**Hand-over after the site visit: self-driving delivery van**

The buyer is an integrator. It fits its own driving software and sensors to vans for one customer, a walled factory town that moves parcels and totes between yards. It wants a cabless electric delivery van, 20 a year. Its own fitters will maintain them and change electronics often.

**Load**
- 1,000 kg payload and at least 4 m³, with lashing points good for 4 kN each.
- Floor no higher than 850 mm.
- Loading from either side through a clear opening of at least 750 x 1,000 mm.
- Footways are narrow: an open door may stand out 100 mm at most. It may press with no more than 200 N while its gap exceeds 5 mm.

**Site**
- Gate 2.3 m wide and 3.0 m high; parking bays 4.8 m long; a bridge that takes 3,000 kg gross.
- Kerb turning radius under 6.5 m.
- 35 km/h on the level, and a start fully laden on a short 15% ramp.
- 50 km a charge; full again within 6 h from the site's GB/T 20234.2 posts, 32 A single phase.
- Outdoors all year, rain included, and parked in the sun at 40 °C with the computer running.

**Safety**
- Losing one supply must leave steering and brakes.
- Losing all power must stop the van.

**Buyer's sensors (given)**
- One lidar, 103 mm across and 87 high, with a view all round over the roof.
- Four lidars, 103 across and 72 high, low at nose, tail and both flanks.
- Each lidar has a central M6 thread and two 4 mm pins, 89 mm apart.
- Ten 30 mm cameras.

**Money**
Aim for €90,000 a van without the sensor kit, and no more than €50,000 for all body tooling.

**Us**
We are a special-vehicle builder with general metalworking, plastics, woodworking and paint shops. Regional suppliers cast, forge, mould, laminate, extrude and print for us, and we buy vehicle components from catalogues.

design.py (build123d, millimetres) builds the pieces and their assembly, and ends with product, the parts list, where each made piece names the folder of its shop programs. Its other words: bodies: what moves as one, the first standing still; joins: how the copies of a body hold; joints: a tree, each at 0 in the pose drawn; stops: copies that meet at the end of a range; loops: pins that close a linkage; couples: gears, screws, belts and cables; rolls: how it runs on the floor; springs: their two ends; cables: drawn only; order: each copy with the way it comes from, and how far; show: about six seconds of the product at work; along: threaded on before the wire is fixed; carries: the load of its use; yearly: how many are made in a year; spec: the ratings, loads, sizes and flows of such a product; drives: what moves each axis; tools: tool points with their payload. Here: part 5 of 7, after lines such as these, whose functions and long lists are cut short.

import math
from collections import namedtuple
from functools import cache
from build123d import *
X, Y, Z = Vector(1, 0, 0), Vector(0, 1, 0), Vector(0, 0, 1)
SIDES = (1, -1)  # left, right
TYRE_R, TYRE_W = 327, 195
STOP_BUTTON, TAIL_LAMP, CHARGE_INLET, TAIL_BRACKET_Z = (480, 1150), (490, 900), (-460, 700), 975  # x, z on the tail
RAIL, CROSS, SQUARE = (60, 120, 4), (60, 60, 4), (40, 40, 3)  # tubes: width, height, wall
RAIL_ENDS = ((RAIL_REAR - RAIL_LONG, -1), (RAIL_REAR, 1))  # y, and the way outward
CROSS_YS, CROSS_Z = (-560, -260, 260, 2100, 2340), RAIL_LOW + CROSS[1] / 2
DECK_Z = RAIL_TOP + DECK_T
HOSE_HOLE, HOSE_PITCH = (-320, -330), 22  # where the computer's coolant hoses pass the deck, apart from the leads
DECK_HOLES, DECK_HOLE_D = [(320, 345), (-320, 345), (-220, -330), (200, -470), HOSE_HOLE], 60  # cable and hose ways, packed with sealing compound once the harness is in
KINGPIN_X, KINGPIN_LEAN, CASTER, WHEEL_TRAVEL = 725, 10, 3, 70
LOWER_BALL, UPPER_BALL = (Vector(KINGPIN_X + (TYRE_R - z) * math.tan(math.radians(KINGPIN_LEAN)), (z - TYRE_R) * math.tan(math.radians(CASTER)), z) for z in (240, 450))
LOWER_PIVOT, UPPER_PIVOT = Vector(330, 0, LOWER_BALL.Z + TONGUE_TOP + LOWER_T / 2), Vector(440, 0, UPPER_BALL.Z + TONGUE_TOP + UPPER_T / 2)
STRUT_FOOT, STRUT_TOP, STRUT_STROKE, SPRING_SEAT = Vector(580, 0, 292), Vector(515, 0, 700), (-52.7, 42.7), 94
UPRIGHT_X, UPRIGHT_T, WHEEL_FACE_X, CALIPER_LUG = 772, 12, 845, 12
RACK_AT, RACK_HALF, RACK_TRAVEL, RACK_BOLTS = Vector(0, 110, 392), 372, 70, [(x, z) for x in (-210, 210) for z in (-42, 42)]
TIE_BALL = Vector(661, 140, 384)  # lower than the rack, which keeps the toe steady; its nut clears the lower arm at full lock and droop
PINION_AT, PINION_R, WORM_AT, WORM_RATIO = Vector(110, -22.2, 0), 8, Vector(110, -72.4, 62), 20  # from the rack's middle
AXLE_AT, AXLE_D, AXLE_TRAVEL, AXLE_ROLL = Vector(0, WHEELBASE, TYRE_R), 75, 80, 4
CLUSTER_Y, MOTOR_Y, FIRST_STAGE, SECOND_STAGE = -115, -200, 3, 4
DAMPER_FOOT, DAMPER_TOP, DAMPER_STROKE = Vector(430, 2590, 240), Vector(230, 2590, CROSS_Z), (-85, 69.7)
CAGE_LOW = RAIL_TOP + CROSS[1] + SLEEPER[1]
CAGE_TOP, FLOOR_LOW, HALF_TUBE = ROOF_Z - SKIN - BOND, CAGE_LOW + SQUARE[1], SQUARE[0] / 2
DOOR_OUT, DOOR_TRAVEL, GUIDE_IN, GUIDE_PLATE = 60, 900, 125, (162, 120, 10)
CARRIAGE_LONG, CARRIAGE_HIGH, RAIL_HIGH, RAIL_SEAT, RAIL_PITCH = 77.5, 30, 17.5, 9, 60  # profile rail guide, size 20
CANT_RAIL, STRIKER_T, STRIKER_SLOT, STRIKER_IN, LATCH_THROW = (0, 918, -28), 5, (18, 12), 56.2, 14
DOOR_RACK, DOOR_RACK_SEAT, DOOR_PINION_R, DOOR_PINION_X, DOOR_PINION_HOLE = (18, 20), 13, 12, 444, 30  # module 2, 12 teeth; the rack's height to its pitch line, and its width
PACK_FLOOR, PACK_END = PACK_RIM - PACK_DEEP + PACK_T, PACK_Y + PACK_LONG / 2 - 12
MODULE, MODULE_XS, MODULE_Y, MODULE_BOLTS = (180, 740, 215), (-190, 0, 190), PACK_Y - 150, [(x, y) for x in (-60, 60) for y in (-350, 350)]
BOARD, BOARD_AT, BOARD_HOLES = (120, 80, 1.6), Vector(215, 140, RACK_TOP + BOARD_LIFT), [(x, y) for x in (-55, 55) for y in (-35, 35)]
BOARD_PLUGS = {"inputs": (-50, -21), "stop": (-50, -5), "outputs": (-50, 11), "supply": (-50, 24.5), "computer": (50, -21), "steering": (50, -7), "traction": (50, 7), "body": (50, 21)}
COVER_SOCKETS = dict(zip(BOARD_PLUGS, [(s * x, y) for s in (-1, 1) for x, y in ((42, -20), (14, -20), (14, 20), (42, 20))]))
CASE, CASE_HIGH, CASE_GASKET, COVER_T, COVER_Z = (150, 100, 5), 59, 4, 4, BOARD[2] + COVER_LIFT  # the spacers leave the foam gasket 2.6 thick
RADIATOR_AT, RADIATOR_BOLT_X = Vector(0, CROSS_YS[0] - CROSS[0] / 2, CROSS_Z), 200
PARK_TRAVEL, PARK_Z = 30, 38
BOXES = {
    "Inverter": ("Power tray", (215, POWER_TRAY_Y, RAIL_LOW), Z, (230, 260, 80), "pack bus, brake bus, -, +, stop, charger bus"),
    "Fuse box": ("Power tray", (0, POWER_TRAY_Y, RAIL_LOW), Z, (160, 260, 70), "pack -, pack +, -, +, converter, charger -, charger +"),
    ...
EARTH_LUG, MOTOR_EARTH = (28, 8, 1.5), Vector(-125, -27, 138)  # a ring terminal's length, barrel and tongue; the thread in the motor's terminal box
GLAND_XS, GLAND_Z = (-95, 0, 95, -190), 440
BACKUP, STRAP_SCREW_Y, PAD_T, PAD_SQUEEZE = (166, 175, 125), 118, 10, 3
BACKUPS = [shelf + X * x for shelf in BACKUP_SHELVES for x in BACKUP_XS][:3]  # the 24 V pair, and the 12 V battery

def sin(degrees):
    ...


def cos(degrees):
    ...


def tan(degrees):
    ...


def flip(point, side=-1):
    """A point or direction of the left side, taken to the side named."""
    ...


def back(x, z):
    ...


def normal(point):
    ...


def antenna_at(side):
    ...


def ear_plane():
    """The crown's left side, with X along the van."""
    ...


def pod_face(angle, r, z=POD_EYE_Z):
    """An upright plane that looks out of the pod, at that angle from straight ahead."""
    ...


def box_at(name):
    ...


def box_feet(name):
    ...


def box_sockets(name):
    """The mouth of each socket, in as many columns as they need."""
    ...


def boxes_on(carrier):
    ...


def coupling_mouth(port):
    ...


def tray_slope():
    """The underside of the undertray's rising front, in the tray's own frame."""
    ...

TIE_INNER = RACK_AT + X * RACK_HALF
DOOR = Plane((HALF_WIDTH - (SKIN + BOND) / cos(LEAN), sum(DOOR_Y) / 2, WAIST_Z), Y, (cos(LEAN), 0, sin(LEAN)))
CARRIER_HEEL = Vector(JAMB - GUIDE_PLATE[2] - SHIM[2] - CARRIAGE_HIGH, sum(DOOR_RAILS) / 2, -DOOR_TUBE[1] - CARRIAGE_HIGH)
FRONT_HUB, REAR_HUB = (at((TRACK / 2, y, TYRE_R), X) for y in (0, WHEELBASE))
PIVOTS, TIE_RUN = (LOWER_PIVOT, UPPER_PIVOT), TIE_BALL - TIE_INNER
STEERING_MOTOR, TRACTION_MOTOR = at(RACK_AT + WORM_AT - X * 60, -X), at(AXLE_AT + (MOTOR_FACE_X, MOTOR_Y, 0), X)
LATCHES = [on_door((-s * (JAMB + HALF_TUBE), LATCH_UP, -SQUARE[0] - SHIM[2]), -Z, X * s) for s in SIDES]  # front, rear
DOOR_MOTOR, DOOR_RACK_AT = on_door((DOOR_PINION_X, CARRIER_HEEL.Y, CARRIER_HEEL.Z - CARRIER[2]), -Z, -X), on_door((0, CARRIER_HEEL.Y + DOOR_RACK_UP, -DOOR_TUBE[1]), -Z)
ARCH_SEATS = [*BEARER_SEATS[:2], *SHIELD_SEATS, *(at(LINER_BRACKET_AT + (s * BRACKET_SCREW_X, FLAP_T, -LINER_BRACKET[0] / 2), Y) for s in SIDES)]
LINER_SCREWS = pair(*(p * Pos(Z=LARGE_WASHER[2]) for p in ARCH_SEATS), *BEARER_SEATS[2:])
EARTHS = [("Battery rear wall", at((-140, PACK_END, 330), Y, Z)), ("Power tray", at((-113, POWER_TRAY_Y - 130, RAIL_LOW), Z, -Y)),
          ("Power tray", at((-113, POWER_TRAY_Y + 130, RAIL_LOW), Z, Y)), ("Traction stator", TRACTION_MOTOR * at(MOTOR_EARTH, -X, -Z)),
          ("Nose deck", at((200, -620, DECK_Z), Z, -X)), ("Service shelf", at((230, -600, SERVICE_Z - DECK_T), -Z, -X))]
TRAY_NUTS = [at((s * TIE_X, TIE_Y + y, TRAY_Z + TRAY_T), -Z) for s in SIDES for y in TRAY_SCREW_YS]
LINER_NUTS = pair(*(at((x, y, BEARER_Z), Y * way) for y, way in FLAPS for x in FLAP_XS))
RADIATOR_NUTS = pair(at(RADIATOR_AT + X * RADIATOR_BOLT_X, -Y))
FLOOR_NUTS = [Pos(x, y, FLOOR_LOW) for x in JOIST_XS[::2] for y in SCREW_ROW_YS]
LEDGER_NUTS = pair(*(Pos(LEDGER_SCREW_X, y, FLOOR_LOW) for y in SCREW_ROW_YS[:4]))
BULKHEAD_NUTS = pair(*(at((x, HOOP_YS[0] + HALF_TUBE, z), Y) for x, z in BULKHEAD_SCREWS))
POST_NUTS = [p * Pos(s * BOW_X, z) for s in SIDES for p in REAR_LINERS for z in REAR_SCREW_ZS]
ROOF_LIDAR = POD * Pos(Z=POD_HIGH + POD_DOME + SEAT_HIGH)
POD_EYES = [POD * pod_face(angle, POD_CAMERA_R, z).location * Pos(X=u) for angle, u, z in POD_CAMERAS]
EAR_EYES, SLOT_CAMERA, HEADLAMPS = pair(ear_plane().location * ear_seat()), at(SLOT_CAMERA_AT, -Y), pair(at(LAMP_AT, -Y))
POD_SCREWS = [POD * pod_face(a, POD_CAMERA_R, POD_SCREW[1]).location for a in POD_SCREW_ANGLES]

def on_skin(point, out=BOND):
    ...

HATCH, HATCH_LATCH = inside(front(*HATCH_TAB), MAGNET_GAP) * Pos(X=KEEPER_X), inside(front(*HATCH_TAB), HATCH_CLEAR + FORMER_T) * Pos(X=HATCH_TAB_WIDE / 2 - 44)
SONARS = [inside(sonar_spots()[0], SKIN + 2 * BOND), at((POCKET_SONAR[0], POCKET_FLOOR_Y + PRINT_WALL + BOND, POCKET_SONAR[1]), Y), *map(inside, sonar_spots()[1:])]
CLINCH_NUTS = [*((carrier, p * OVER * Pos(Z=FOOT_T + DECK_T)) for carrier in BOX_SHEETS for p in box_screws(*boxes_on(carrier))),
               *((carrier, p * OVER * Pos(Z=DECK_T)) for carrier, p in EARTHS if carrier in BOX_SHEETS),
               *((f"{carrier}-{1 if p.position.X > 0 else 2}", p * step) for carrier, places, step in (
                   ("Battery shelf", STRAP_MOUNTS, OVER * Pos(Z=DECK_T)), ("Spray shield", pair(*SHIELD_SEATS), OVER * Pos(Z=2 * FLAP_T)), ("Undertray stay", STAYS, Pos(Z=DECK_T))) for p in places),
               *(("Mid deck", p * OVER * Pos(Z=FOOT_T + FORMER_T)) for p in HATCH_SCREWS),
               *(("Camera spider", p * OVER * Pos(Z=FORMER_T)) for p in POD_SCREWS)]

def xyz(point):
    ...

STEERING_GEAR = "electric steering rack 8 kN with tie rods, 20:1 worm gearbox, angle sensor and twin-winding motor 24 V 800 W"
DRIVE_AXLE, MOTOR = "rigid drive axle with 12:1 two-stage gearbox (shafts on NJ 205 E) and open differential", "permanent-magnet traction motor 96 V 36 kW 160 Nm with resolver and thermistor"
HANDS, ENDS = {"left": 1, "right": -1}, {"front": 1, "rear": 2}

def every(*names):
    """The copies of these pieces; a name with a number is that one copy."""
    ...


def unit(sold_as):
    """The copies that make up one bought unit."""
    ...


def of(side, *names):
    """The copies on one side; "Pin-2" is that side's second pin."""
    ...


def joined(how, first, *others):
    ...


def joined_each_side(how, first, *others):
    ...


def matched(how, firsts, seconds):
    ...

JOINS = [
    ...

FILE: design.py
    *matched("glue", every("Roof liner"), every("Door hoop")), *joined("glue", "Roof liner", "Long stringer-1", "Long stringer-3"),
    *matched("glue", every("Battery pad"), every("Battery strap")), *joined("glue", "Controller case", "Rack shelf", "Controller gasket"),
    *joined_each_side("glue", "Door skin", "Door rail tube", "Door stile", "Door bottom tube", "Door rib"), *joined("glue", "Door seal", "Door hoop"),
    *joined("glue", "Bumper carrier", "Bumper centre", "Bumper corner left", "Bumper corner right"), *joined("glue", "Nose deck", "Bumper corner left", "Bumper corner right"),
    *joined_each_side("glue", "Arch liner", "Arch seal"),
    *joined("glue", "Mid deck", "Hatch keeper", "Nose panel", "Wing left", "Wing right", "Side panel left", "Side panel right"),
    *joined("glue", "Top deck", "Brow panel", "Nose panel", "Roof corner left", "Roof corner right", "Side panel left", "Side panel right"),
    *joined_each_side("glue", "Side panel", "Side rail", "Sill post-1", "Display"), *joined("glue", "Door hoop-1", "Side panel left", "Side panel right", "Roof panel"),
    *joined_each_side("glue", "Sill panel", "Side rail", "Sill post-2", "Sill post-3"), *joined_each_side("glue", "Quarter panel", "Rear former"),
    *joined("glue", "Door hoop-2", "Quarter panel left", "Quarter panel right", "Rear roof panel"), *joined_each_side("glue", "Long stringer-1", "Roof panel", "Rear roof panel"),
    *joined("glue", "Tail bow", "Tail panel", "Rear roof panel", "Rear bumper"), *joined("glue", "Rear bumper", "Crash beam-2", "Charge inlet"),
    *joined("glue", "Bumper centre", "Black band", "Band end left", "Band end right", "Lidar shelf", "Bumper pocket left", "Bumper pocket right"),
    # Two motor bolts lock the hatch, and their release cords end behind the bumper's hem. Unlocked, it hangs on its magnets until a suction cup peels it off, for fuses, fluids, headlamps and a jump start
    *joined("glue", "Nose hatch panel", "Hatch magnet", "Hatch striker"), *joined_each_side("magnet", "Hatch magnet", "Hatch keeper"), *joined("glue", "Hatch seal", "Nose panel", "Wing left", "Wing right"),
    *(join for s in SIDES for panels_met in (("Crown", "Crown", "Wing", "Sill panel", "Sill panel"), 4 * ["Side panel"] + ["Quarter panel"]) for join in matched("glue", of(s, "Seam strip"), of(s, *panels_met))),
    *joined_each_side("glue", "Lamp mask", "Bumper centre", "Bumper corner", "Wing", "Lamp bowl", "Light ring", "Lamp ribs"),
    *joined_each_side("glue", "Light ring", "Lamp lens"), *joined_each_side("glue", "Lamp bowl", "Light strip", "Lamp gasket"), *joined_each_side("press", "Lamp bowl", "Aiming insert"),
    *joined("glue", "Slot window", "Nose panel", "Brow panel", "Slot camera cup", "Slot camera hood"),
    *joined_each_side("glue", "Camera housing", "Crown", "Camera window"), *joined("glue", "Tail panel", "Tail lamp"),
    *matched("glue", every("Lidar bracket"), every("Side panel left", "Side panel right", "Tail panel")),
    *(join for s in SIDES for join in matched("glue", of(s, "Band ultrasonic sensor", "Ultrasonic sensor"), of(s, "Band end", "Bumper pocket", "Side panel", "Sill panel", "Rear bumper", "Rear bumper"))),
    *joined("glue", "Pod base", "Pod quarter left", "Pod quarter right"), *joined("glue", "Lens hood", "Pod wide window-1"),
    *matched("glue", every("Pod wide window", "Pod wide window", "Pod narrow window"), 2 * every("Pod quarter left", "Pod quarter right")),
]

BODIES = {
    "frame": [],  # also the shackles, which swing as the leaves flatten, and the coil springs and stabiliser bar, which follow their ends
    "rack": every("Steering rack"), "pinion": every("Steering pinion"), "steering rotor": every("Steering rotor"),
    "axle": [*every("Axle housing left", "Axle housing right", "Gear bearing outer", "Carrier bearing outer", "Wheel bearing outer", "Traction stator", "Motor bolt", "Leaf spring", "U-bolt", "Spring plate", "U-bolt nut", "Axle lug bolt", "Stabiliser link", "Earth lug-4", "Earth screw-4"),
             *(copy for s in SIDES for copy in of(s, "Pivot sleeve-6", "Pivot sleeve-8", "Eye washer-1", "Eye washer-3", "Rear caliper", "Caliper bolt-3", "Caliper bolt-4"))],
    "differential": every("Differential", "Carrier bearing inner"), "cluster": every("Gear cluster", "Gear bearing inner-1", "Gear bearing inner-3"),
    "traction rotor": every("Traction rotor", "Input pinion", "Gear bearing inner-2", "Gear bearing inner-4"),
    "parking rod": every("Parking rod"), "lidar rotor": every("Roof lidar rotor"),
    **{f"{hand} {body}": of(s, *names) for hand, s in HANDS.items() for body, names in {
        "lower arm": ("Lower wishbone", "Pivot tube-1", "Pivot bush-1", "Pivot bush-2", "Strut lug", "Lower ball joint", "Lower joint bolt", "Pivot sleeve-1", "Eye bolt-1", "Eye nut-1"),
        "upper arm": ("Upper wishbone", "Pivot tube-2", "Pivot bush-3", "Pivot bush-4", "Ball joint", "Upper joint bolt"),
        "knuckle": ("Upright", "Lower lug", "Upper lug", "Steering arm", "Arm gusset", "Lower ball stud", "Lower stud nut", "Ball stud", "Tie rod stud", "Ball stud nut", "Hub bearing", "Hub bolt", "Front caliper", "Caliper bolt-1", "Caliper bolt-2"),
        "strut": ("Strut body",), "strut rod": ("Strut rod", "Strut eye", "Strut buffer"), "tie rod": ("Tie rod",),
        "front wheel": ("Hub", "Front disc", "Wheel-1", "Tyre-1", *(f"Wheel nut-{k}" for k in range(1, 6))),
        "rear wheel": ("Half shaft", "Wheel bearing inner", "Rear disc", "Wheel-2", "Tyre-2", *(f"Wheel nut-{k}" for k in range(6, 11))),
        "damper": ("Damper body",), "damper rod": ("Damper rod",),
        "carrier": ("Door carrier", "Guide carriage", "Door carriage", "Guide carriage screw", "Door carriage screw", "Carrier striker", "Door motor", "Door motor screw", "Door actuator rod", "Actuator spacer-1", "Actuator screw-1"),
        "door": ("Door rail tube", "Door stile", "Door bottom tube", "Door rib", "Door striker", "Door rack", "Door rack screw", "Door rail", "Door rail screw", "Door skin"), "door pinion": ("Door pinion",),
        "front bolt": ("Latch bolt-1",), "rear bolt": ("Latch bolt-2",), "hatch bolt": ("Hatch bolt",),
    }.items()},
}


def joint(name, kind, on, moves, point, axis, span=None, **more):
    return {"name": name, "type": kind, "on": on, "moves": moves, "at": xyz(point), "axis": xyz(Vector(axis).normalized())} | ({"range": span} if span else {}) | more


ARM_SWING = round(math.degrees(math.asin(WHEEL_TRAVEL / (LOWER_BALL.X - LOWER_PIVOT.X))) - 0.1, 1)
DOOR_MIDDLE = DOOR.from_local_coords(CARRIER_HEEL)


def side_joints(hand, s):
    h, m, unlatched = hand + " ", lambda point: flip(point, s), {f"{hand} {end} latch": LATCH_THROW for end in ENDS}
    return [
        joint(h + "suspension", "hinge", "frame", h + "lower arm", m(LOWER_PIVOT), -Y * s, [-ARM_SWING, ARM_SWING]),
        joint(h + "upper pivot", "hinge", "frame", h + "upper arm", m(UPPER_PIVOT), -Y * s),
        joint(h + "kingpin", "ball", h + "lower arm", h + "knuckle", m(LOWER_BALL), m(UPPER_BALL - LOWER_BALL)),
        joint(h + "tie rod", "ball", "rack", h + "tie rod", m(TIE_INNER), m(TIE_RUN)),
        joint(h + "strut foot", "hinge", h + "lower arm", h + "strut", m(STRUT_FOOT), Y),
        joint(h + "strut", "slide", h + "strut", h + "strut rod", m(STRUT_FOOT), m(STRUT_TOP - STRUT_FOOT)),
        joint(h + "front wheel", "hinge", h + "knuckle", h + "front wheel", m(FRONT_HUB.position), X),
        joint(h + "rear wheel", "hinge", "axle", h + "rear wheel", m(REAR_HUB.position), X),
        joint(h + "damper foot", "hinge", "axle", h + "damper", m(DAMPER_FOOT), Y),
        joint(h + "damper", "slide", h + "damper", h + "damper rod", m(DAMPER_FOOT), m(DAMPER_TOP - DAMPER_FOOT)),
        *(joint(f"{hand} {end} latch", "slide", "frame", f"{hand} {end} bolt", m((p * Pos(Z=15)).position), -Plane(p).x_dir, [0, LATCH_THROW]) for end, p in zip(ENDS, LATCHES)),
        joint(h + "hatch latch", "slide", "frame", h + "hatch bolt", m((HATCH_LATCH * Pos(Z=15)).position), m(-Plane(HATCH_LATCH).x_dir), [0, LATCH_THROW]),
        # The actuator pushes the unlatched door out, holds it there and draws it back onto its seal; the motor slides it. Both lock themselves
        joint(h + "door out", "slide", "frame", h + "carrier", m(DOOR_MIDDLE), m(DOOR.z_dir), [0, DOOR_OUT], after=unlatched, holds_by=of(s, "Latch bolt-2", "Carrier striker")),
        joint(h + "door", "slide", h + "carrier", h + "door", m(DOOR_MIDDLE), Y, [0, DOOR_TRAVEL], after=unlatched | {h + "door out": DOOR_OUT}),
        joint(h + "door pinion", "hinge", h + "carrier", h + "door pinion", m(DOOR_MOTOR.position), m(DOOR.z_dir) * s),
    ]


JOINTS = [
    joint("steering", "slide", "frame", "rack", RACK_AT, X, [-RACK_TRAVEL, RACK_TRAVEL]),
    joint("steering pinion", "hinge", "frame", "pinion", RACK_AT + PINION_AT, Z),
    joint("steering motor", "hinge", "frame", "steering rotor", RACK_AT + WORM_AT, X),
    # The leaf springs guide the axle on a flat arc, taken as a straight lift with roll; the stabiliser's links ride with the axle
    joint("rear suspension", "turn-slide", "frame", "axle", AXLE_AT, Z, {"slide": [-AXLE_TRAVEL, AXLE_TRAVEL], "turn": [-AXLE_ROLL, AXLE_ROLL]}, about=xyz(Y)),
    joint("differential", "hinge", "axle", "differential", AXLE_AT, X),
    joint("countershaft", "hinge", "axle", "cluster", AXLE_AT + Y * CLUSTER_Y, X),
    joint("traction motor", "hinge", "axle", "traction rotor", AXLE_AT + Y * MOTOR_Y, X),
    joint("parking brake", "slide", "frame", "parking rod", (box_at("Parking actuator") * Pos(Z=PARK_Z)).position, -Y, [0, PARK_TRAVEL]),
    joint("roof lidar", "hinge", "frame", "lidar rotor", ROOF_LIDAR.position, Z),
    *(j for hand, s in HANDS.items() for j in side_joints(hand, s)),
]
LOOPS = [loop for hand, s in HANDS.items() for loop in (
    {"between": [f"{hand} upper arm", f"{hand} knuckle"], "at": xyz(flip(UPPER_BALL, s)), "axis": xyz(Z), "type": "ball"},
    {"between": [f"{hand} tie rod", f"{hand} knuckle"], "at": xyz(flip(TIE_BALL, s)), "axis": xyz(Z), "type": "ball"},
    {"between": [f"{hand} strut rod", "frame"], "at": xyz(flip(STRUT_TOP, s)), "axis": xyz(Y)},
    {"between": [f"{hand} damper rod", "frame"], "at": xyz(flip(DAMPER_TOP, s)), "axis": xyz(Y)})]
STOPS = [{"joint": name, "at": end, "between": copies} for name, ends, copies in (
    ("steering", (-RACK_TRAVEL, RACK_TRAVEL), every("Steering rack", "Steering housing")),
    ("parking brake", (0, PARK_TRAVEL), every("Parking rod", "Parking actuator")),
    *(stop for hand, s in HANDS.items() for stop in (
        (f"{hand} suspension", (-ARM_SWING,), of(s, "Strut rod", "Strut body")),
        (f"{hand} suspension", (ARM_SWING,), of(s, "Strut buffer", "Strut body")),
        *((f"{hand} {end} latch", (0, LATCH_THROW), of(s, f"Latch bolt-{k}", f"Door latch-{k}")) for end, k in ENDS.items()),
        (f"{hand} hatch latch", (0, LATCH_THROW), of(s, "Hatch bolt", "Hatch latch")),
        (f"{hand} door out", (0, DOOR_OUT), of(s, "Guide carriage-1", "Guide rail-1")),
        (f"{hand} door", (0, DOOR_TRAVEL), of(s, "Door rail-1", "Door carriage-1")))),
    ("rear suspension.slide", (-AXLE_TRAVEL,), of(1, "Damper rod", "Damper body")),
    ("rear suspension.slide", (AXLE_TRAVEL,), of(1, "Axle housing", "Bump stop"))) for end in ends]
COUPLES = [{"follows": follows, "drive": drive, "ratio": ratio, "between": every(*between), "unit": True} for follows, drive, ratio, between in (
    ("steering pinion", "steering", -round(math.degrees(1 / PINION_R), 2), ("Steering pinion", "Steering rack")),
    ("steering motor", "steering pinion", WORM_RATIO, ("Steering rotor", "Steering pinion")),
    *((f"{hand} door pinion", f"{hand} door", -round(math.degrees(1 / DOOR_PINION_R), 2), of(s, "Door pinion", "Door rack")) for hand, s in HANDS.items()),
    # The open differential lets the wheels differ in a bend; these ratios are those of running straight
    ("left rear wheel", "differential", 1, ("Half shaft-1", "Differential")),
    ("right rear wheel", "differential", 1, ("Half shaft-2", "Differential")),
    ("countershaft", "differential", -SECOND_STAGE, ("Gear cluster", "Differential")),
    ("traction motor", "countershaft", -FIRST_STAGE, ("Input pinion", "Gear cluster")))]
DRIVES = [
    {"joint": "steering", "by": every("Steering stator", "Steering rotor"), "rated": 5000, "peak": 8000, "speed": 55},
    {"joint": "differential", "by": every("Traction stator", "Traction rotor"), "rated": 660, "peak": 1770, "speed": 1980, "brake": True},  # the brake is the rear calipers, whose pads have no joint here
    {"joint": "parking brake", "by": every("Parking actuator", "Parking rod"), "rated": 1600, "peak": 2500, "speed": 20, "brake": True},  # its spring pulls the brakes on and holds them; it is off only while it has power
    {"joint": "roof lidar", "by": every("Roof lidar", "Roof lidar rotor"), "rated": 0.02, "peak": 0.05, "speed": 7200},
    *({"joint": f"{hand} {end} latch", "by": of(s, *parts), "rated": 150, "peak": 200, "speed": 20}
      for hand, s in HANDS.items() for end, *parts in (*((end, f"Door latch-{k}", f"Latch bolt-{k}") for end, k in ENDS.items()), ("hatch", "Hatch latch", "Hatch bolt"))),
    *({"joint": f"{hand} door out", "by": of(s, "Door actuator", "Door actuator rod"), "rated": 400, "peak": 500, "speed": 12, "brake": True} for hand, s in HANDS.items()),  # its screw locks itself
    *({"joint": f"{hand} door", "by": of(s, "Door motor", "Door pinion"), "rated": 100, "peak": 150, "speed": 150, "brake": True} for hand, s in HANDS.items()),  # its worm locks itself
]


# ======== Order of assembly
def put(copies, way=None, travel=300, *further):
    """A step: what goes in, the way that it comes from, and any further moves outward."""
    step = {"put": every(copies) if isinstance(copies, str) else copies}
    if further:
        return step | {"path": [xyz(Vector(way).normalized() * travel), *map(xyz, further)]}
    return step | ({"from": xyz(Vector(way).normalized()), "travel": travel} if way is not None else {})


def group(name, steps, *way_in):
    return [{"group": name, "steps": steps}, put(["@" + name], *way_in)]


def on_side(s, names, way=None, travel=300, *further):
    return put(of(s, *names.split(", ")), None if way is None else flip(way, s), travel, *(flip(move, s) for move in further))


def each_side(*step):
    return [on_side(s, *step) for s in SIDES]


def corner_steps(hand, s):
    step = lambda *words: on_side(s, *words)
    up = STRUT_TOP - STRUT_FOOT
    arm = lambda k, name, end: [step(f"Pivot tube-{k}", -X), step(f"Pivot bush-{2 * k - 1}", Y), step(f"Pivot bush-{2 * k}", -Y), step(f"Pivot shaft-{k}", Y, 400), step(end, -Z), step(name + " joint bolt", Z)]
    return [
        *group(hand + " upper arm", [step("Upper wishbone"), *arm(2, "Upper", "Ball joint, Ball stud")], X * s, 600), step("Pivot bolt-3", Y, 55), step("Pivot bolt-4", -Y, 55),
        *group(hand + " strut", [step("Strut body, Strut rod"), step("Strut buffer", up), step("Front spring", up, 400), step("Strut eye", up), step("Pivot sleeve-1, Pivot sleeve-2", Y)], flip(-up, s), 700),
        *group(hand + " lower arm", [step("Lower wishbone"), step("Strut lug", Z), *arm(1, "Lower", "Lower ball joint, Lower ball stud")], -Z), step("Pivot bolt-1", Y, 55), step("Pivot bolt-2", -Y, 55),
        step("Eye bolt-1", Y, 110), step("Eye bolt-2", Y, 110), step("Eye nut-1, Eye nut-2", -Y, 30),
        *group(hand + " knuckle", [step("Upright"), step("Lower lug, Upper lug, Steering arm", -X), step("Arm gusset", -X), step("Hub bearing, Hub", X), step("Hub bolt", -X)], -Z, 55, X * s * 400),
        step("Lower stud nut, Ball stud nut", -Z, 30),
    ]


def door_steps(hand, s):
    step, out = lambda *words: on_side(s, *words), DOOR.z_dir
    aside = lambda name, move: {"aside": {copy: xyz(flip(move, s)) for copy in of(s, name)}}
    latch = lambda k: [step(f"Door latch-{k}, Latch bolt-{k}", -Y, 150, X * 300), step(f"Latch screw-{2 * k - 1}, Latch screw-{2 * k}", -out, 60, -Y * 150, X * 400)]
    return [
        step("Door seal", X), put(of(s, "Door shim")[:4], flip(-out, s), 60, -Y * 150, X * s * 400), put(of(s, "Door shim")[4:], -Y, 60), *latch(2),
        step("Guide rail, Guide carriage", -Y, 60), step("Guide rail screw-2, Guide rail screw-4", -Y, 60), step("Guide rail screw-1, Guide rail screw-3", -Y, 60) | aside("Guide carriage", out * DOOR_OUT),
        *group(hand + " carrier", [step("Door carrier"), step("Carrier striker", Y), step("Door motor, Door pinion", -out), step("Door motor screw", -out),
                                   step("Actuator spacer-1", Y), step("Door actuator, Door actuator rod", Y), step("Actuator screw-1", Y)], -Y, 200, X * s * 500),
        step("Actuator spacer-2", -out, 40, -Y * 300, X * 500), step("Guide carriage screw, Actuator screw-2", -Y, 300, X * 500),
        *group(hand + " door", [step("Door rail tube-1"), step("Door stile", out), step("Door rail tube-2, Door rib", out), step("Door bottom tube", X), step("Door striker", -Y), step("Door rail, Door carriage", -out),
                                step("Door rack", -out), step("Door rack screw", -out), step("Door rail screw", -out) | aside("Door carriage", -Y * RAIL_PITCH), step("Door skin", out)], flip(out, s)),
        step("Door carriage screw", -out, 250, Y * 400, X * 100, Z * 1500), *latch(1),
    ]


def boxes_onto(carrier, *moves):
    """Each box on that carrier, then its screws."""
    owners = [name for name in BOXES for _ in box_feet(name)]
    screws = lambda name: [f"Box screw-{k + 1}" for k, owner in enumerate(owners) if owner == name]
    return [put(copies, BOXES[name][2], *moves) for name in boxes_on(carrier) for copies in (every(name, *["Parking rod"] * (name == "Parking actuator")), screws(name))]


def earths_onto(*carriers):
    """Each ring terminal on these carriers, then its screw."""
    return [put(f"{name}-{k + 1}", outward(place), 100) for k, (owner, place) in enumerate(EARTHS) if owner in carriers for name in ("Earth lug", "Earth screw")]


def nut_steps(copies, places, *further):
    """One step for all that are set from one direction."""
    ways = [xyz(outward(p)) for p in places]
    return [put([copy for copy, own in zip(copies, ways) if own == way], way, 40, *further) for k, way in enumerate(ways) if way not in ways[:k]]


def with_clinch_nuts(carrier, *way_in):
    """The sheet gets its nuts on a press, before it goes in."""
    nuts = [(copy, place) for copy, (owner, place) in zip(every("Clinch nut"), CLINCH_NUTS) if owner == carrier]
    return group(carrier.lower(), [put(carrier), *nut_steps(*zip(*nuts))], *way_in)


def numbered(name, *numbers):
    return [f"{name}-{k}" for k in numbers]


def sensor_screw(k, way):
    return [put(f"Sensor washer-{k}", way), put(f"Sensor screw-{k}", way)]


def lidar_steps(k):
    return [put([f"Lidar-{k}", f"Lidar cap-{k}"], Z), *sensor_screw(k, -Z)]


def outward(place):
    return Plane(place).z_dir


ORDER = [
    put("Frame rail-1"), put(every("Cross member", "Damper beam"), -X), put("Frame rail-2", -X), put("Battery bearer", Z), put(every("Battery nut", "Body bearer", "Outrigger"), Z), put("Lashing post", Z),
    put(every("Crush tube")[:-2], Z), put(every("Crush tube")[-2:], Y, 80), *with_clinch_nuts("Nose deck", Z), put("Strut tower", Z), *(step for copy in every("Spray shield") for step in with_clinch_nuts(copy, Z)),
    put("Liner bracket", -Z), *(step for copy in every("Undertray stay") for step in with_clinch_nuts(copy, -Z)),
    put(every("Cradle plate", "Spring hanger", "Shackle block") + numbered("End plate", 1, 2, 3, 4), -Z), put(every("Cradle tie", "Cradle gusset"), -Z), *with_clinch_nuts("Power tray", -Z), *with_clinch_nuts("Charger tray", -Z),
    *nut_steps(every("Frame rivet nut"), TRAY_NUTS + RADIATOR_NUTS + LINER_NUTS), put("Rail rivet nut", -Z), put("Deck grommet", Z),
    *group("front crash beam", [put("Crash beam-1"), put("Crush can", Y), put(numbered("End plate", 5, 6), Y), put("Bumper carrier", Z), put("Bumper absorber", -Z)], -Z),
    *group("rear crash beam", [put("Crash beam-2"), put(numbered("End plate", 7, 8), -Y)], -Z),
    *(step for k, (_, way) in enumerate(RAIL_ENDS) for step in (put(every("Crash beam bolt")[8 * k:8 * k + 8], Y * way, 45), put(every("Crash beam nut")[8 * k:8 * k + 8], -Y * way, 21))),
    put(unit(STEERING_GEAR), -Y, 15, X * 1700), put("Rack bolt", Y, 35),
    *(step for hand, s in HANDS.items() for step in corner_steps(hand, s)),
    put(every("Bump stop", "Stabiliser bar"), -Z), put("Stabiliser mount", -Z), put("Saddle bolt", -Z),
    *group("rear axle", [
        put(unit(DRIVE_AXLE)), put(every("Traction stator", "Traction rotor"), X, 900), put("Motor bolt", X, 900), *earths_onto("Traction stator"),
        put("Leaf spring", Z), put("Spring plate", Z), put("U-bolt", -Z), put("U-bolt nut", Z), *each_side("Pivot sleeve-3, Pivot sleeve-4", X)], -Z, 500),
    *each_side("Shackle bush", X), *each_side("Pivot sleeve-5", X), *each_side("Shackle plate-1", X), *each_side("Shackle plate-2", -Z), *each_side("Eye bolt-3, Eye bolt-4, Eye bolt-5", X), *each_side("Eye nut-3, Eye nut-4, Eye nut-5", -X, 28),
    *(step for hand, s in HANDS.items() for step in group(hand + " damper", [on_side(s, "Damper body, Damper rod"), on_side(s, "Pivot sleeve-6, Pivot sleeve-7", Y)], flip(DAMPER_FOOT - DAMPER_TOP, s), 600)),
    *each_side("Eye washer-1", Y, 20), *each_side("Axle lug bolt-1", Y, 90), *each_side("Eye washer-2", -Y, 20), put("Damper top bolt", -Y, 150), *each_side("Eye nut-6", Y, 30),
    *(on_side(s, name, X, 85, -Z * 500) for s in SIDES for name in ("Stabiliser link", "Pivot sleeve-8", "Eye washer-3", "Axle lug bolt-2")),
    *each_side("Front disc, Rear disc", X), put(every("Front caliper", "Rear caliper"), -Y, 130), *each_side("Caliper bolt", -X, 30),
    *earths_onto("Power tray", "Nose deck"), *boxes_onto("Power tray"), *boxes_onto("Charger tray"), *boxes_onto("Nose deck"), put(every("Radiator", "Radiator fan"), -Z, 450), put("Radiator screw", -Y, 50, -Z * 500),
    put("Isolator", Z), *(put(numbered("Isolator bolt", k, k + 1), -Z, 40, X * s * 170, -Z * 500) for k, s in zip((1, 3), SIDES)),
    *with_clinch_nuts("Rack shelf", Z), put(numbered("Isolator bolt", 5, 6, 7, 8), Z), *boxes_onto("Rack shelf"), *(put(name, Z) for name in ("Board standoff", "Controller board", "Cover standoff", "Controller case", "Controller gasket")),
    *group("controller cover", [put("Controller cover"), put("Controller socket", Z), put("Socket nut", -Z)], Z), put("Cover screw", Z),
    *group("battery", [put("Battery tray"), put(every("Battery front wall", "Battery rear wall", "Switchgear plate"), Z), put("Cell module", Z), put("Module bolt", -Z),
                       *boxes_onto("Switchgear plate"), *boxes_onto("Battery rear wall"), *earths_onto("Battery rear wall"), put("Cable gland", Y), put("Battery vent", -Y), put(every("Battery gasket", "Gasket washer", "Lid spacer"), Z),
                       put("Battery lid", Z), put("Lid screw", Z), put("Lid nut", -Z)], -Z, 500),
    put("Battery bolt", -Z), put("Battery guard", -Z, 400), put("Guard bolt", -Z), put("Undertray", -Z), put(every("Undertray screw")[:-2], -Z), put(every("Undertray screw")[-2:], -tray_slope().z_dir),
    *each_side("Arch liner, Splash guard", X, 600), *each_side("Arch seal", X),
    *(step for s in SIDES for name, places in (("Liner washer", ARCH_SEATS), ("Liner screw", LINER_SCREWS)) for step in nut_steps(of(s, name), places, X * s * 600)),
    *each_side("Wheel, Tyre", X), *each_side("Wheel nut", X),
    *group("cage", [
        put("Floor joist-1"), put("Sleeper", -Z), put(numbered("Floor joist", 2, 3, 4, 5) + every("Side rail"), Z), put("Floor ledger", Z), put("Sill post", -Z), put(every("Front hoop", "Door hoop"), Z), put("Header", -Y), put("Bulkhead post", -Y),
        *(step for copy in every("Battery shelf") for step in with_clinch_nuts(copy, -Y)),
        put(every("Long stringer", "Tail bow", "Pod post"), Z), put("Roof adaptor", Z), put(every("Nose bow", "Rear post"), -Y), put("Bow foot", -Z), *with_clinch_nuts("Mid deck", -Y, 600),
        *with_clinch_nuts("Service shelf", -Y, 600), put("Top deck", Z), *each_side("Rear former, Guide plate, Actuator lug, Post tie", X, 600), *earths_onto("Service shelf"),
        *each_side("Hatch keeper", -outward(HATCH)), *each_side("Hatch latch, Hatch bolt", outward(HATCH), 100), *each_side("Hatch latch screw", outward(HATCH), 100),
        *nut_steps(every("Cage rivet nut"), FLOOR_NUTS + BULKHEAD_NUTS + POST_NUTS + LEDGER_NUTS), *each_side("Latch rivet nut", -DOOR.z_dir, 40, -Y * 150, X * 400)], Z, 2500),
    *each_side("Body bolt", Z, 150, Y * 80, X * 400), put("Body nut", -Z, 30),
    *each_side("Foot bolt", Z, 250, X * 900), put("Foot nut", -Z, 20), *boxes_onto("Service shelf", 185, Y * 700, Z * 1500), *boxes_onto("Battery shelf-1"), *boxes_onto("Battery shelf-2"),
    *(put(name, Z) for name in ("Battery seat", "Backup battery", "Battery pad", "Battery strap", "Strap screw")), *each_side("Bulkhead", Y, 150, X * 1200), put("Bulkhead screw", Y, 150, X * 1900),
    *group("crown", [put("Crown"), *(step for k, (hand, s) in enumerate(HANDS.items()) for step in (
        *group(hand + " side camera", [on_side(s, "Camera housing"), put(f"Camera-{8 + k}", outward(EAR_EYES[k]), 10, flip(ear_plane().z_dir, s) * 100), *sensor_screw(5 + k, -outward(EAR_EYES[k]))], flip(ear_plane().z_dir, s)),
        on_side(s, "Seam strip-1, Seam strip-2", -ear_plane().z_dir, 40), on_side(s, "Camera window", ear_plane().z_dir), on_side(s, "GNSS antenna", outward(antenna_at(1))), on_side(s, "Antenna nut", -outward(antenna_at(1)), 400)))], Z, 400),
    put(every("Pod seal", "Pod spacer"), Z),
    *group("pod", [
        put("Pod base"), *with_clinch_nuts("Camera spider", Z), put("Mast", Z), put("Mast flange", Z),
        *(step for k, eye in enumerate(POD_EYES) for step in (put(f"Camera-{k + 1}", outward(eye)), put(f"Pod camera screw-{k + 1}", -outward(eye), 40))),
        put("Pod lid", Z), *group("roof lidar", [put("Lidar seat"), put(every("Roof lidar", "Roof lidar rotor", "Roof lidar cap"), Z), put("Roof lidar screw", -Z)], Z), put("Seat screw", -Z),
        *(put(f"Pod quarter {hand}-{k + 1}", (s * way, -way, 0)) for hand, s in HANDS.items() for k, way in enumerate(SIDES)), *(put(copy, outward(p)) for copy, p in zip(every("Pod screw"), POD_SCREWS)),
        *(put(copy, pod_face(angle, 0).z_dir) for copy, angle in zip(every("Pod wide window", "Pod narrow window", "Lens hood"), (0, 180, 60, 240, 300, 120, 0)))], Z),
    put("Pod bolt", -Z, 60, Y * 200, -Z * 600, Y * 3000),
    put("Floor board-1", Y, 600, X * 1900), put("Floor board-2", Z, 25, -Y * 250, X * 1900), put("Tail board", -Y, 220, X * 1900), put("Rear floor board", X, 1900),
    put(every("Floor screw", "Lashing spacer"), Z, 40), put("Lashing ring", Z, 40), put("Lashing bolt", Z, 55), put("Rear liner-1", X, 1900), put("Rear liner-2", Z, 10, X * 1900), put("Rear liner screw", -Y, 40),
    *(step for hand, s in HANDS.items() for step in group(hand + " wheel box", [on_side(s, "Wheel box"), on_side(s, "Wheel box end", X)], X * s)),
    *each_side("Side liner", -X, 120, -Y * 1020, X * 600),
    put("Roof liner-1", -Z, 500, Y * 80, X * 1800), put("Roof liner-2", -Z, 500, -Y * 850, X * 1800),
    *(step for hand, s in HANDS.items() for step in door_steps(hand, s)), *each_side("Front liner", DOOR.z_dir),
    *group("front bumper", [
        put("Bumper centre"), put(every("Black band", "Band end left", "Band end right", "Bumper pocket left", "Bumper pocket right"), Y),
        *each_side("Band ultrasonic sensor", outward(SONARS[0])), *each_side("Ultrasonic sensor-1", Y), put("Lidar shelf", -Y), *lidar_steps(1),
        *(step for hand, s in HANDS.items() for step in group(hand + " headlamp", [
            on_side(s, "Lamp bowl"), on_side(s, "Aiming insert", Y), *(on_side(s, names, -Y) for names in ("Light strip", "Lamp mask, Lamp lens", "Light ring, Lamp ribs")),
            *(on_side(s, names, Y) for names in ("Lamp gasket, Aiming spring", "Headlamp module", "Aiming washer", "Aiming screw"))], Y))], -Y),
    put("Hatch seal", (0, -1, 1), 40, -Y * 300), *each_side("Bumper corner", (1, -0.9, 0), 500), *each_side("Wing", (0.7, -0.6, 0.16), 700), *each_side("Roof corner", (0.7, -0.35, 0.6), 500), *each_side("Seam strip-3", Y, 60, X * 300),
    *group("nose", [put("Slot camera cup"), put("Camera-10", -Y), *sensor_screw(7, Y), put("Slot window", -Y), put("Slot camera hood", -Y), put("Nose panel", -Y)], -Y, 500), put("Brow panel", (0, -1, 1), 500),
    {"group": "hatch", "steps": [put("Nose hatch panel"), *each_side("Hatch magnet, Hatch striker", outward(HATCH))]},
    put(["@hatch"], (0, -1, 0.3)) | {"aside": {of(s, "Hatch bolt")[0]: xyz(flip(Plane(HATCH_LATCH).x_dir, s) * -LATCH_THROW) for s in SIDES}},
    *(step for k, (hand, s) in enumerate(HANDS.items()) for step in (
        *group(hand + " side", [on_side(s, "Side panel"), on_side(s, "Ultrasonic sensor-2, Seam strip-4", -X), put(f"Lidar bracket-{k + 1}", X * s), *lidar_steps(k + 2), on_side(s, "Display", DOOR.z_dir)], X * s),
        *group(hand + " sill", [on_side(s, "Sill panel"), on_side(s, "Ultrasonic sensor-3, Seam strip-5", -X)], X * s), on_side(s, "Quarter panel", (1, 0.12, 0.07), 400))),
    *group("rear bumper", [put("Rear bumper"), put(numbered("Ultrasonic sensor", 4, 5, 9, 10), -Y), put("Charge inlet", Y)], Y),
    *group("tail", [put("Tail panel"), put(every("Tail lamp", "Lidar bracket-3"), Y), *lidar_steps(4), put("Stop button", normal(back(*STOP_BUTTON))), put("Stop button nut", -normal(back(*STOP_BUTTON)))], Y),
    put(every("Roof panel", "Rear roof panel"), Z),
]


# ======== Cables, pipes and hoses
# The harness is clipped every 250 and ends in keyed plugs; clips and plugs are left off
def cable(d, finish, *points):
    """A run through corners, which are rounded. It starts on the frame; a body's name among the points leads it on to that body."""
    legs, way = [("frame", [])], []
    for point in points:
        legs.append((point, [])) if isinstance(point, str) else legs[-1][1].append(Vector(point))
    for body, row in (leg for leg in legs if leg[1]):
        heads = [(b - a).normalized() for a, b in zip(row, row[1:])]
        marks = [(row[0], heads[0])]
        for a, p, b, u, v in zip(row, row[1:], row[2:], heads, heads[1:]):
            room = min((p - a).length * (0.95 if a is row[0] else 0.48), (b - p).length * (0.95 if b is row[-1] else 0.48))
            back_off = min((5 * d + 10) * max(tan(u.get_angle(v) / 2), 0.3), room)
            marks += [(p - u * back_off, u), (p + v * back_off, v)]
        way += [[body, xyz(p), xyz(u)] for p, u in marks + [(row[-1], heads[-1])]]
    return {"d": d, "finish": finish, "through": way}


def out_of(box, socket, z):
    """From a box's socket straight up (or down) to that height."""
    p = (box_at(box) * Pos(box_sockets(box)[socket])).position
    return [p, Vector(p.X, p.Y, z)]


def into(box, socket, z):
    return out_of(box, socket, z)[::-1]


def into_board(plug, z):
    p = BOARD_AT + (*COVER_SOCKETS[plug], COVER_Z + COVER_T + 4)
    return [Vector(p.X, p.Y, z), p]


def pigtail(plug):
    """From a socket in the controller's cover to its plug on the board."""
    return [BOARD_AT + (*spots[plug], z) for spots, zs in ((COVER_SOCKETS, (COVER_Z - 11, COVER_Z - 22)), (BOARD_PLUGS, (20, BOARD[2]))) for z in zs]


def aft(side, k, z):
    """From that height down past a battery shelf, through a rear hole of the nose deck and along the rail to behind the pack, in lane k."""
    x, y = side * (DECK_HOLES[0][0] + 7 * (k - 1.5)), DECK_HOLES[0][1] - 8
    return [Vector(x - side * (z - DECK_Z) / 6, y, z), Vector(x, y, LANE_Z + 17), Vector(x, PACK_END + 90, LANE_Z + 17)]


def into_pack(k):
    """Through one of the four holes in the middle gland's insert."""
    x, z = 4.8 * cos(90 * k), GLAND_Z + 4.8 * sin(90 * k)
    return [Vector(x, PACK_END + 120, LANE_Z + 17), Vector(x, PACK_END + 120, z), Vector(x, PACK_END - 70, z)]


def battery_post(k, sign, z=1030):
    p = BACKUPS[k] + (60 if sign == "+" else -60, 60, BACKUP[2] + 10)
    return [p, Vector(p.X, p.Y, z)]


def local(place, *points):
    return [(place * Pos(p)).position for p in points]


def computer_hose(port, out, side, z):
    """From one of the computer's couplings so far out, forward beside the rack, and down through that side of the hoses' hole to that height."""
    x, y = HOSE_HOLE[0] + side * HOSE_PITCH / 2, HOSE_HOLE[1]
    mouth, corner = local(box_at("Computer"), coupling_mouth(port), coupling_mouth(port) - X * out)
    return [mouth, corner, Vector(corner.X, y / 3, corner.Z), Vector(x, y, corner.Z), Vector(x, y, z)]


def earth_lug_end(k):
    long, barrel, _ = EARTH_LUG
    return local(EARTHS[k][1], (long, 0, barrel / 2), (long + 40, 0, barrel / 2))


def sided(side, *points):
    return [p if isinstance(p, str) else flip(p, side) for p in points]


def sonar(k, side, out=70):
    return sided(side, *local(SONARS[k], Z * 28, Z * out))


def terminal(k, end, aside=(0, 0, 0)):
    return Vector(MODULE_XS[k], MODULE_Y + end * 324, PACK_FLOOR + MODULE[2] - 2) + aside


ORANGE, BLACK, RED, GREY, BLUE, YELLOW, EARTH = "#f06a12 rubber", "black rubber", "#b3261e rubber", "#8b9096 rubber", "#2a5db0 rubber", "#e0b400 rubber", "#7fae2b rubber"
LANE_Z, UNDER_FLOOR_Z = 615, CAGE_LOW + HALF_TUBE  # along the rails over the cross members; between the joists

def chassis_cables():
    gland = lambda k: [Vector(GLAND_XS[k], PACK_END + y, GLAND_Z) for y in (-60, 140)]
    inlet = lambda u, v: local(on_skin(back(*CHARGE_INLET)), (u, v, -60), (u, v, -108))
    charger = lambda socket, x, z: [*out_of("Charger", socket, z), Vector(x, 3056, z), Vector(x, 3056, LANE_Z), Vector(x, 2130, LANE_Z)]
    hose_start = [Vector(430, -290, 510), Vector(430, -290, 455)]
    rear_union = Vector(-150, CROSS_YS[4] - CROSS[0], 560)  # the rear hose hangs from here, behind the stabiliser bar
    return [
        # 96 V: three modules in series, with the disconnect and the main fuse in the middle of the string
        cable(15, ORANGE, terminal(0, -1, X * 10), terminal(1, -1, -X * 10)),
        cable(15, ORANGE, terminal(0, 1, Y * 10), terminal(0, 1, Y * 90), *into("Minus contactor", "in", 494)),
        cable(15, ORANGE, terminal(1, 1, Y * 10), terminal(1, 1, Y * 90), (160, 1200, 470), (205, 1330, 400), (205, PACK_END, 400)),
        cable(15, ORANGE, (235, PACK_END, 400), (235, 1350, 400), *into("Main fuse", "out", 400)),
        cable(15, ORANGE, terminal(2, 1, Y * 10), terminal(2, 1, Y * 90), *into("Main fuse", "in", 494)),
        cable(15, ORANGE, terminal(2, -1, -X * 10), terminal(2, -1, -X * 70), (120, 1130, 505), *into("Plus contactor", "in", 505)),
        cable(15, ORANGE, *out_of("Minus contactor", "out", GLAND_Z), *gland(0), (-95, 1560, 675), *into("Fuse box", "pack -", 675)),
        cable(15, ORANGE, *out_of("Plus contactor", "out", GLAND_Z), *gland(2), (95, 1560, 697), *into("Fuse box", "pack +", 697)),
        *(cable(15, ORANGE, *out_of("Fuse box", pole, 690), *into("Inverter", pole, 690)) for pole in "-+"),
        cable(12, ORANGE, *out_of("Fuse box", "converter", 670), *into("Converter", "input", 670)),
        # The charger has one 16 mm2 core for each pole
        *(cable(11, ORANGE, *charger(pole, x, low), (x, 1980, LANE_Z), (x, 1980, high), *into("Fuse box", "charger " + pole, high)) for pole, x, low, high in (("-", -76, 330, 705), ("+", -60, 345, 690))),
        # The standby converter hangs on the string ahead of the contactors; it and the charger's auxiliary output keep the 12 V battery full
        *(cable(4, ORANGE, *out_of(box, "in", z), *into("Standby converter", pole, z)) for box, pole, z in (("Minus contactor", "-", 396), ("Plus contactor", "+", 408))),
        cable(7, RED, *out_of("Standby converter", "output", 465), (GLAND_XS[3], 1300, 465), *gland(3), (GLAND_XS[3], PACK_END + 140, LANE_Z + 17), *aft(-1, 3, 1006)[::-1], *into("Fuse panel", "standby", 1006)),
        cable(7, RED, *charger("12 V", -325, 352), (-338, 1600, LANE_Z + 17), *aft(-1, 4, 1014)[::-1], *into("Fuse panel", "Charger", 1014)),
        # The inlet's mains and pilot leads go to the charger, and its plug contact to the nose
        cable(14, ORANGE, *inlet(0, 0), (-460, 3042, 355), *into("Charger", "mains", 355)),
        cable(5, GREY, *inlet(-16, 0), (-476, 3042, 365), *into("Charger", "pilot", 365)),
        cable(4, BLACK, *inlet(0, -20), (-460, 3020, UNDER_FLOOR_Z), (-460, 520, UNDER_FLOOR_Z), (-400, 390, UNDER_FLOOR_Z), (-275, 390, UNDER_FLOOR_Z), (-275, 390, 1012), *into("Fuse panel", "inlet", 1012)),
        # Earth straps tie the battery case, the motor and the cage to the frame
        cable(7, EARTH, *earth_lug_end(0), (-140, 1520, 400), (-130, 1590, 530), *earth_lug_end(1)[::-1]),
        cable(7, EARTH, *earth_lug_end(2), (115, 2036, 530), (115, 2036, 440), (115, 1990, 394), "axle", (150, 2100, 260), *earth_lug_end(3)[::-1]),
        cable(7, EARTH, *earth_lug_end(4), *earth_lug_end(5)[::-1]),
        # Motor phases, resolver lead and coolant hang in loops to the axle
        *(cable(d, finish, (x, 1960, 570), (x, 2036, 570), (x, 2036, 440), (x, 1990, 394), "axle", (x + 70, 2080, TYRE_R - 40), (x + 70, 2125, TYRE_R), (x + 70, 2175, TYRE_R))
          for d, finish, x in ((6, BLACK, 145), (15, ORANGE, 175), (15, ORANGE, 210), (15, ORANGE, 245))),
        cable(16, BLACK, (275, 1960, 570), (275, 2036, 570), (300, 2036, 440), (330, 1990, 394), "axle", (440, 2150, 300), (440, 2240, 370), (362, 2240, 370)),
        cable(16, BLACK, "axle", (362, 2240, 290), (465, 2240, 290), (465, 2130, 260), "frame", (370, 1990, 394), (345, 2036, 440), (345, 2036, LANE_Z), (345, -440, LANE_Z), (240, -440, 480), (240, -590, 480)),
        cable(16, BLACK, (-240, -590, 350), (-240, -530, 350), *into("Coolant pump", "inlet", 400)),
        # The coolant runs from the radiator through pump, computer, inverter and motor, in series; the spring clamp at each hose's end is left off
        cable(16, BLACK, *out_of("Coolant pump", "outlet", 535), (BOXES["Coolant pump"][1][0], HOSE_HOLE[1], 380), *computer_hose("inlet", 85, -1, 380)[::-1]),
        cable(16, BLACK, *computer_hose("outlet", 60, 1, 482), (120, -400, 490), (300, -340, LANE_Z), (300, 1620, LANE_Z), (260, 1650, 570), (260, 1700, 570)),
        cable(10, BLACK, (-190, -585, 900), (-190, -520, 900), (-234, -344, 890), (-234, -344, 480), (-234, -590, 480)),
        # 24 V, 12 V and their common return, along the right rail
        *(cable(d, finish, *out_of("Converter", rail, 655 + 17 * k), (x, 1500, 655 + 17 * k), (x, 1400, z), (x, y, z), (x, y, 1005 + 15 * k), *into("Fuse panel", rail, 1005 + 15 * k))
          for k, (rail, d, finish, x, y, z) in enumerate((("24 V", 12, RED, -212, -334, LANE_Z), ("12 V", 12, RED, -228, -334, LANE_Z), ("return", 14, BLACK, -220, -346, LANE_Z - 12)))),
        cable(9, RED, *battery_post(2, "+"), *into("Battery fuse", "in", 1030)),
        cable(9, RED, *out_of("Battery fuse", "out", 1050), *into("Fuse panel", "battery +", 1050)),
        cable(9, BLACK, *battery_post(2, "-", 1060), *into("Fuse panel", "battery -", 1060)),
        cable(9, RED, *local(STEERING_MOTOR, (-15, 0, 150), (-15, 0, 215)), (-165, 23, LANE_Z), (-205, -343, LANE_Z), (-205, -343, 992), *into("Fuse panel", "winding 1", 992)),
        cable(9, RED, *out_of("Brake actuator", "supply 1", 992), *into("Fuse panel", "Brake actuator", 992)),
        # The reserve rail: its two batteries, their charging lead, and its own leads to the steering and the brakes
        cable(9, RED, *battery_post(0, "+"), *battery_post(1, "-")[::-1]),
        *(cable(9, finish, *battery_post(k, pole, z), *into("Reserve fuse box", "pair " + pole, z)) for k, pole, finish, z in ((0, "-", BLACK, 1030), (1, "+", RED, 1045))),
        cable(7, RED, *out_of("Reserve fuse box", "charge", 998), *into("Fuse panel", "reserve", 998)),
        cable(9, RED, *local(STEERING_MOTOR, (15, 0, 150), (15, 0, 245)), (-195, 53, 630), (333, 355, 630), (285, 355, 960), *into("Reserve fuse box", "winding 2", 960)),
        cable(9, RED, *out_of("Brake actuator", "supply 2", 960), *into("Reserve fuse box", "Brake actuator", 960)),
        # The fuse panel's other loads
        cable(7, BLACK, *out_of("Fuse panel", "Parking actuator", 990), *aft(-1, 0, 990), (-280, 1600, LANE_Z), (-280, 1600, 390), *into("Parking actuator", "supply", 390)),
        cable(6, RED, *out_of("Fuse panel", "Battery manager", 998), *aft(-1, 1, 998), *into_pack(2), *into("Battery manager", "supply", 430)),
        *(cable(5, BLACK, *start, (190 + 10 * k, -480, start[-1].Z), (190 + 10 * k, -480, 740), (225 + 10 * k, -425, 800), (225 + 10 * k, -425, 985), *into("Fuse panel", socket, 985)) for k, (socket, start) in enumerate((
            ("Coolant pump", out_of("Coolant pump", "supply", 520)), ("fan", [RADIATOR_AT + (0, y, -143) for y in (50, 90)]), ("Horn", out_of("Horn", "supply", 515))))),
        *(cable(12 if box == "Computer" else 6, RED, *out_of("Fuse panel", box, z), *into(box, "supply", z)) for z, box in zip(range(1040, 990, -8), boxes_on("Rack shelf"))),
        # The stop relay's contacts feed both contactors' coils and the parking brake's holding magnet, and enable the inverter; when they open, both brakes go on
        cable(5, YELLOW, *out_of("Radio stop receiver", "stop", 800), *into("Stop relay", "radio", 800)),
        cable(5, YELLOW, *out_of("Stop relay", "controller", 815), *into_board("stop", 815)),
        cable(5, YELLOW, *out_of("Stop relay", "Brake actuator", 845), *into("Brake actuator", "stop", 845)),
        cable(5, YELLOW, *out_of("Stop relay", "Parking actuator", 880), *aft(-1, 2, 880), (-296, 1612, LANE_Z), (-296, 1612, 400), *into("Parking actuator", "stop", 400)),
        cable(5, YELLOW, *out_of("Stop relay", "Inverter", 806), *aft(1, 2, 806), (320, 1600, 698), *into("Inverter", "stop", 698)),
        *(cable(4, YELLOW, *out_of("Stop relay", box, 790 + 8 * k), *aft(1, k, 790 + 8 * k), *into_pack(3 * k + 1), *into(box, "stop", 424)) for k, box in enumerate(("Minus contactor", "Plus contactor"))),
        # The battery manager switches the coils' other ends and reads the modules
        *(cable(4, BLACK, *out_of("Battery manager", box, 410 + 8 * k), *into(box, "coil", 410 + 8 * k)) for k, box in enumerate(("Minus contactor", "Precharge resistor", "Plus contactor"))),
        *(cable(4, ORANGE, *out_of("Precharge resistor", end, 402), *into("Plus contactor", end, 402)) for end in ("in", "out")),
        *(cable(5, GREY, (x, MODULE_Y + MODULE[1] / 2, 380 + 8 * k), (x, 1140, 380 + 8 * k), *into("Battery manager", f"module {k + 1}", 380 + 8 * k)) for k, x in enumerate(MODULE_XS)),
        # CAN buses, the controller's other leads and the network
        cable(5, GREY, *out_of("Brake actuator", "controller", 850), *into_board("traction", 850)),
        cable(6, GREY, *out_of("Brake actuator", "brake bus", 858), *aft(1, 3, 858), (328, 1600, 680), *into("Inverter", "brake bus", 680)),
        cable(6, GREY, *out_of("Inverter", "pack bus", 660), *into_pack(3), *into("Battery manager", "bus", 420)),
        cable(5, GREY, *charger("bus", 50, 360), (50, 1985, LANE_Z), (50, 1985, 665), *into("Inverter", "charger bus", 665)),
        cable(5, GREY, *local(STEERING_MOTOR, (0, -45, 30)), (20, 38, 622), (320, 353, 622), (320, 353, 825), *into_board("steering", 825)),
        *(cable(5, finish, *out_of("Fuse panel", plug, z), *into_board(plug, z)) for plug, finish, z in (("supply", RED, 985), ("outputs", BLACK, 992), ("inputs", BLACK, 999), ("body", GREY, 1006))),
        cable(5, GREY, *out_of("Computer", "controller", 870), *into_board("computer", 870)),
        *(cable(3, GREY, *pigtail(plug)) for plug in BOARD_PLUGS),
        *(cable(6, BLUE, *out_of("Network switch", box, z), *into(box, "network", z)) for z, box in ((790, "Router"), (800, "Position receiver"), (870, "Computer"))),
        # Two brake circuits, wheel-speed leads and the parking cables; the cables' sheaths and their abutments are left off
        cable(10, BLACK, (190, -625, 900), (200, -380, 895), (200, -380, 760), (159, -380, 760)),
        *(cable(4.75, "steel", (s * 40, -445, 720), (s * 40, -495 + 5 * s, 720), (200 + 8 * s, -462, 720), (200 + 8 * s, -462, 510), *sided(s, (340, -400, 510), *hose_start)) for s in SIDES),
        # Each front hose, with the wheel-speed lead clipped to it, hangs in a loop that meets the knuckle near the kingpin
        *(cable(9, BLACK, *sided(s, hose_start[-1], hose_start[-1] + (3, -4, -20), f"{hand} knuckle", (715, -10, 364), (752, -15, 364), (752, -86, 364))) for hand, s in HANDS.items()),
        cable(4.75, "steel", (0, -445, 740), (0, -505, 740), (200, -452, 740), (200, -452, 596), (200, 1500, 596), (90, 1620, LANE_Z), (90, rear_union.Y, LANE_Z), rear_union),
        cable(9, BLACK, rear_union, rear_union + (-30, 0, -7), "axle", (-300, 2330, 300), (-300, 2400, 340), (-300, 2456, 340)),
        *(cable(4.75, "steel", "axle", (-300, 2456, 340), *via, *sided(s, (440, 2420, 340), (700, 2380, 350), (742, 2380, 350))) for s, via in ((-1, ()), (1, ((-130, 2440, 340), (-110, 2440, 445), (110, 2440, 445), (150, 2440, 340))))),
        *(cable(4, BLACK, *out_of("Brake actuator", hand + " front", 832), (200 + 8 * s, -488, 832), (200 + 8 * s, -488, 498),
                *sided(s, (340, -412, 498), *(p - Y * 12 for p in hose_start), f"{hand} knuckle", (705, -14, 353), (745, 0, 355), (774, 0, 355))) for hand, s in HANDS.items()),
        *(cable(4, BLACK, *out_of("Brake actuator", hand + " rear", 824), (200 + 8 * s, -454, 824), (200 + 8 * s, -454, 596), (200 + 8 * s, 1500, 596), (90, 1620, 628 + 4 * s), (90, 2160, 628 + 4 * s),
                *sided(s, (330, 2160, 500), "axle", (640, 2300, 300), (735, 2450, 310), (UPRIGHT_X, 2450, 310))) for hand, s in HANDS.items()),
        *(cable(7, BLACK, "parking rod", *sided(s, (35, 1957, 484), (35, 1975, 484), (35, 1995, 472), "axle", (560, 2200, 260), (680, 2370, 300), (742, 2370, 300))) for s in SIDES),
    ]
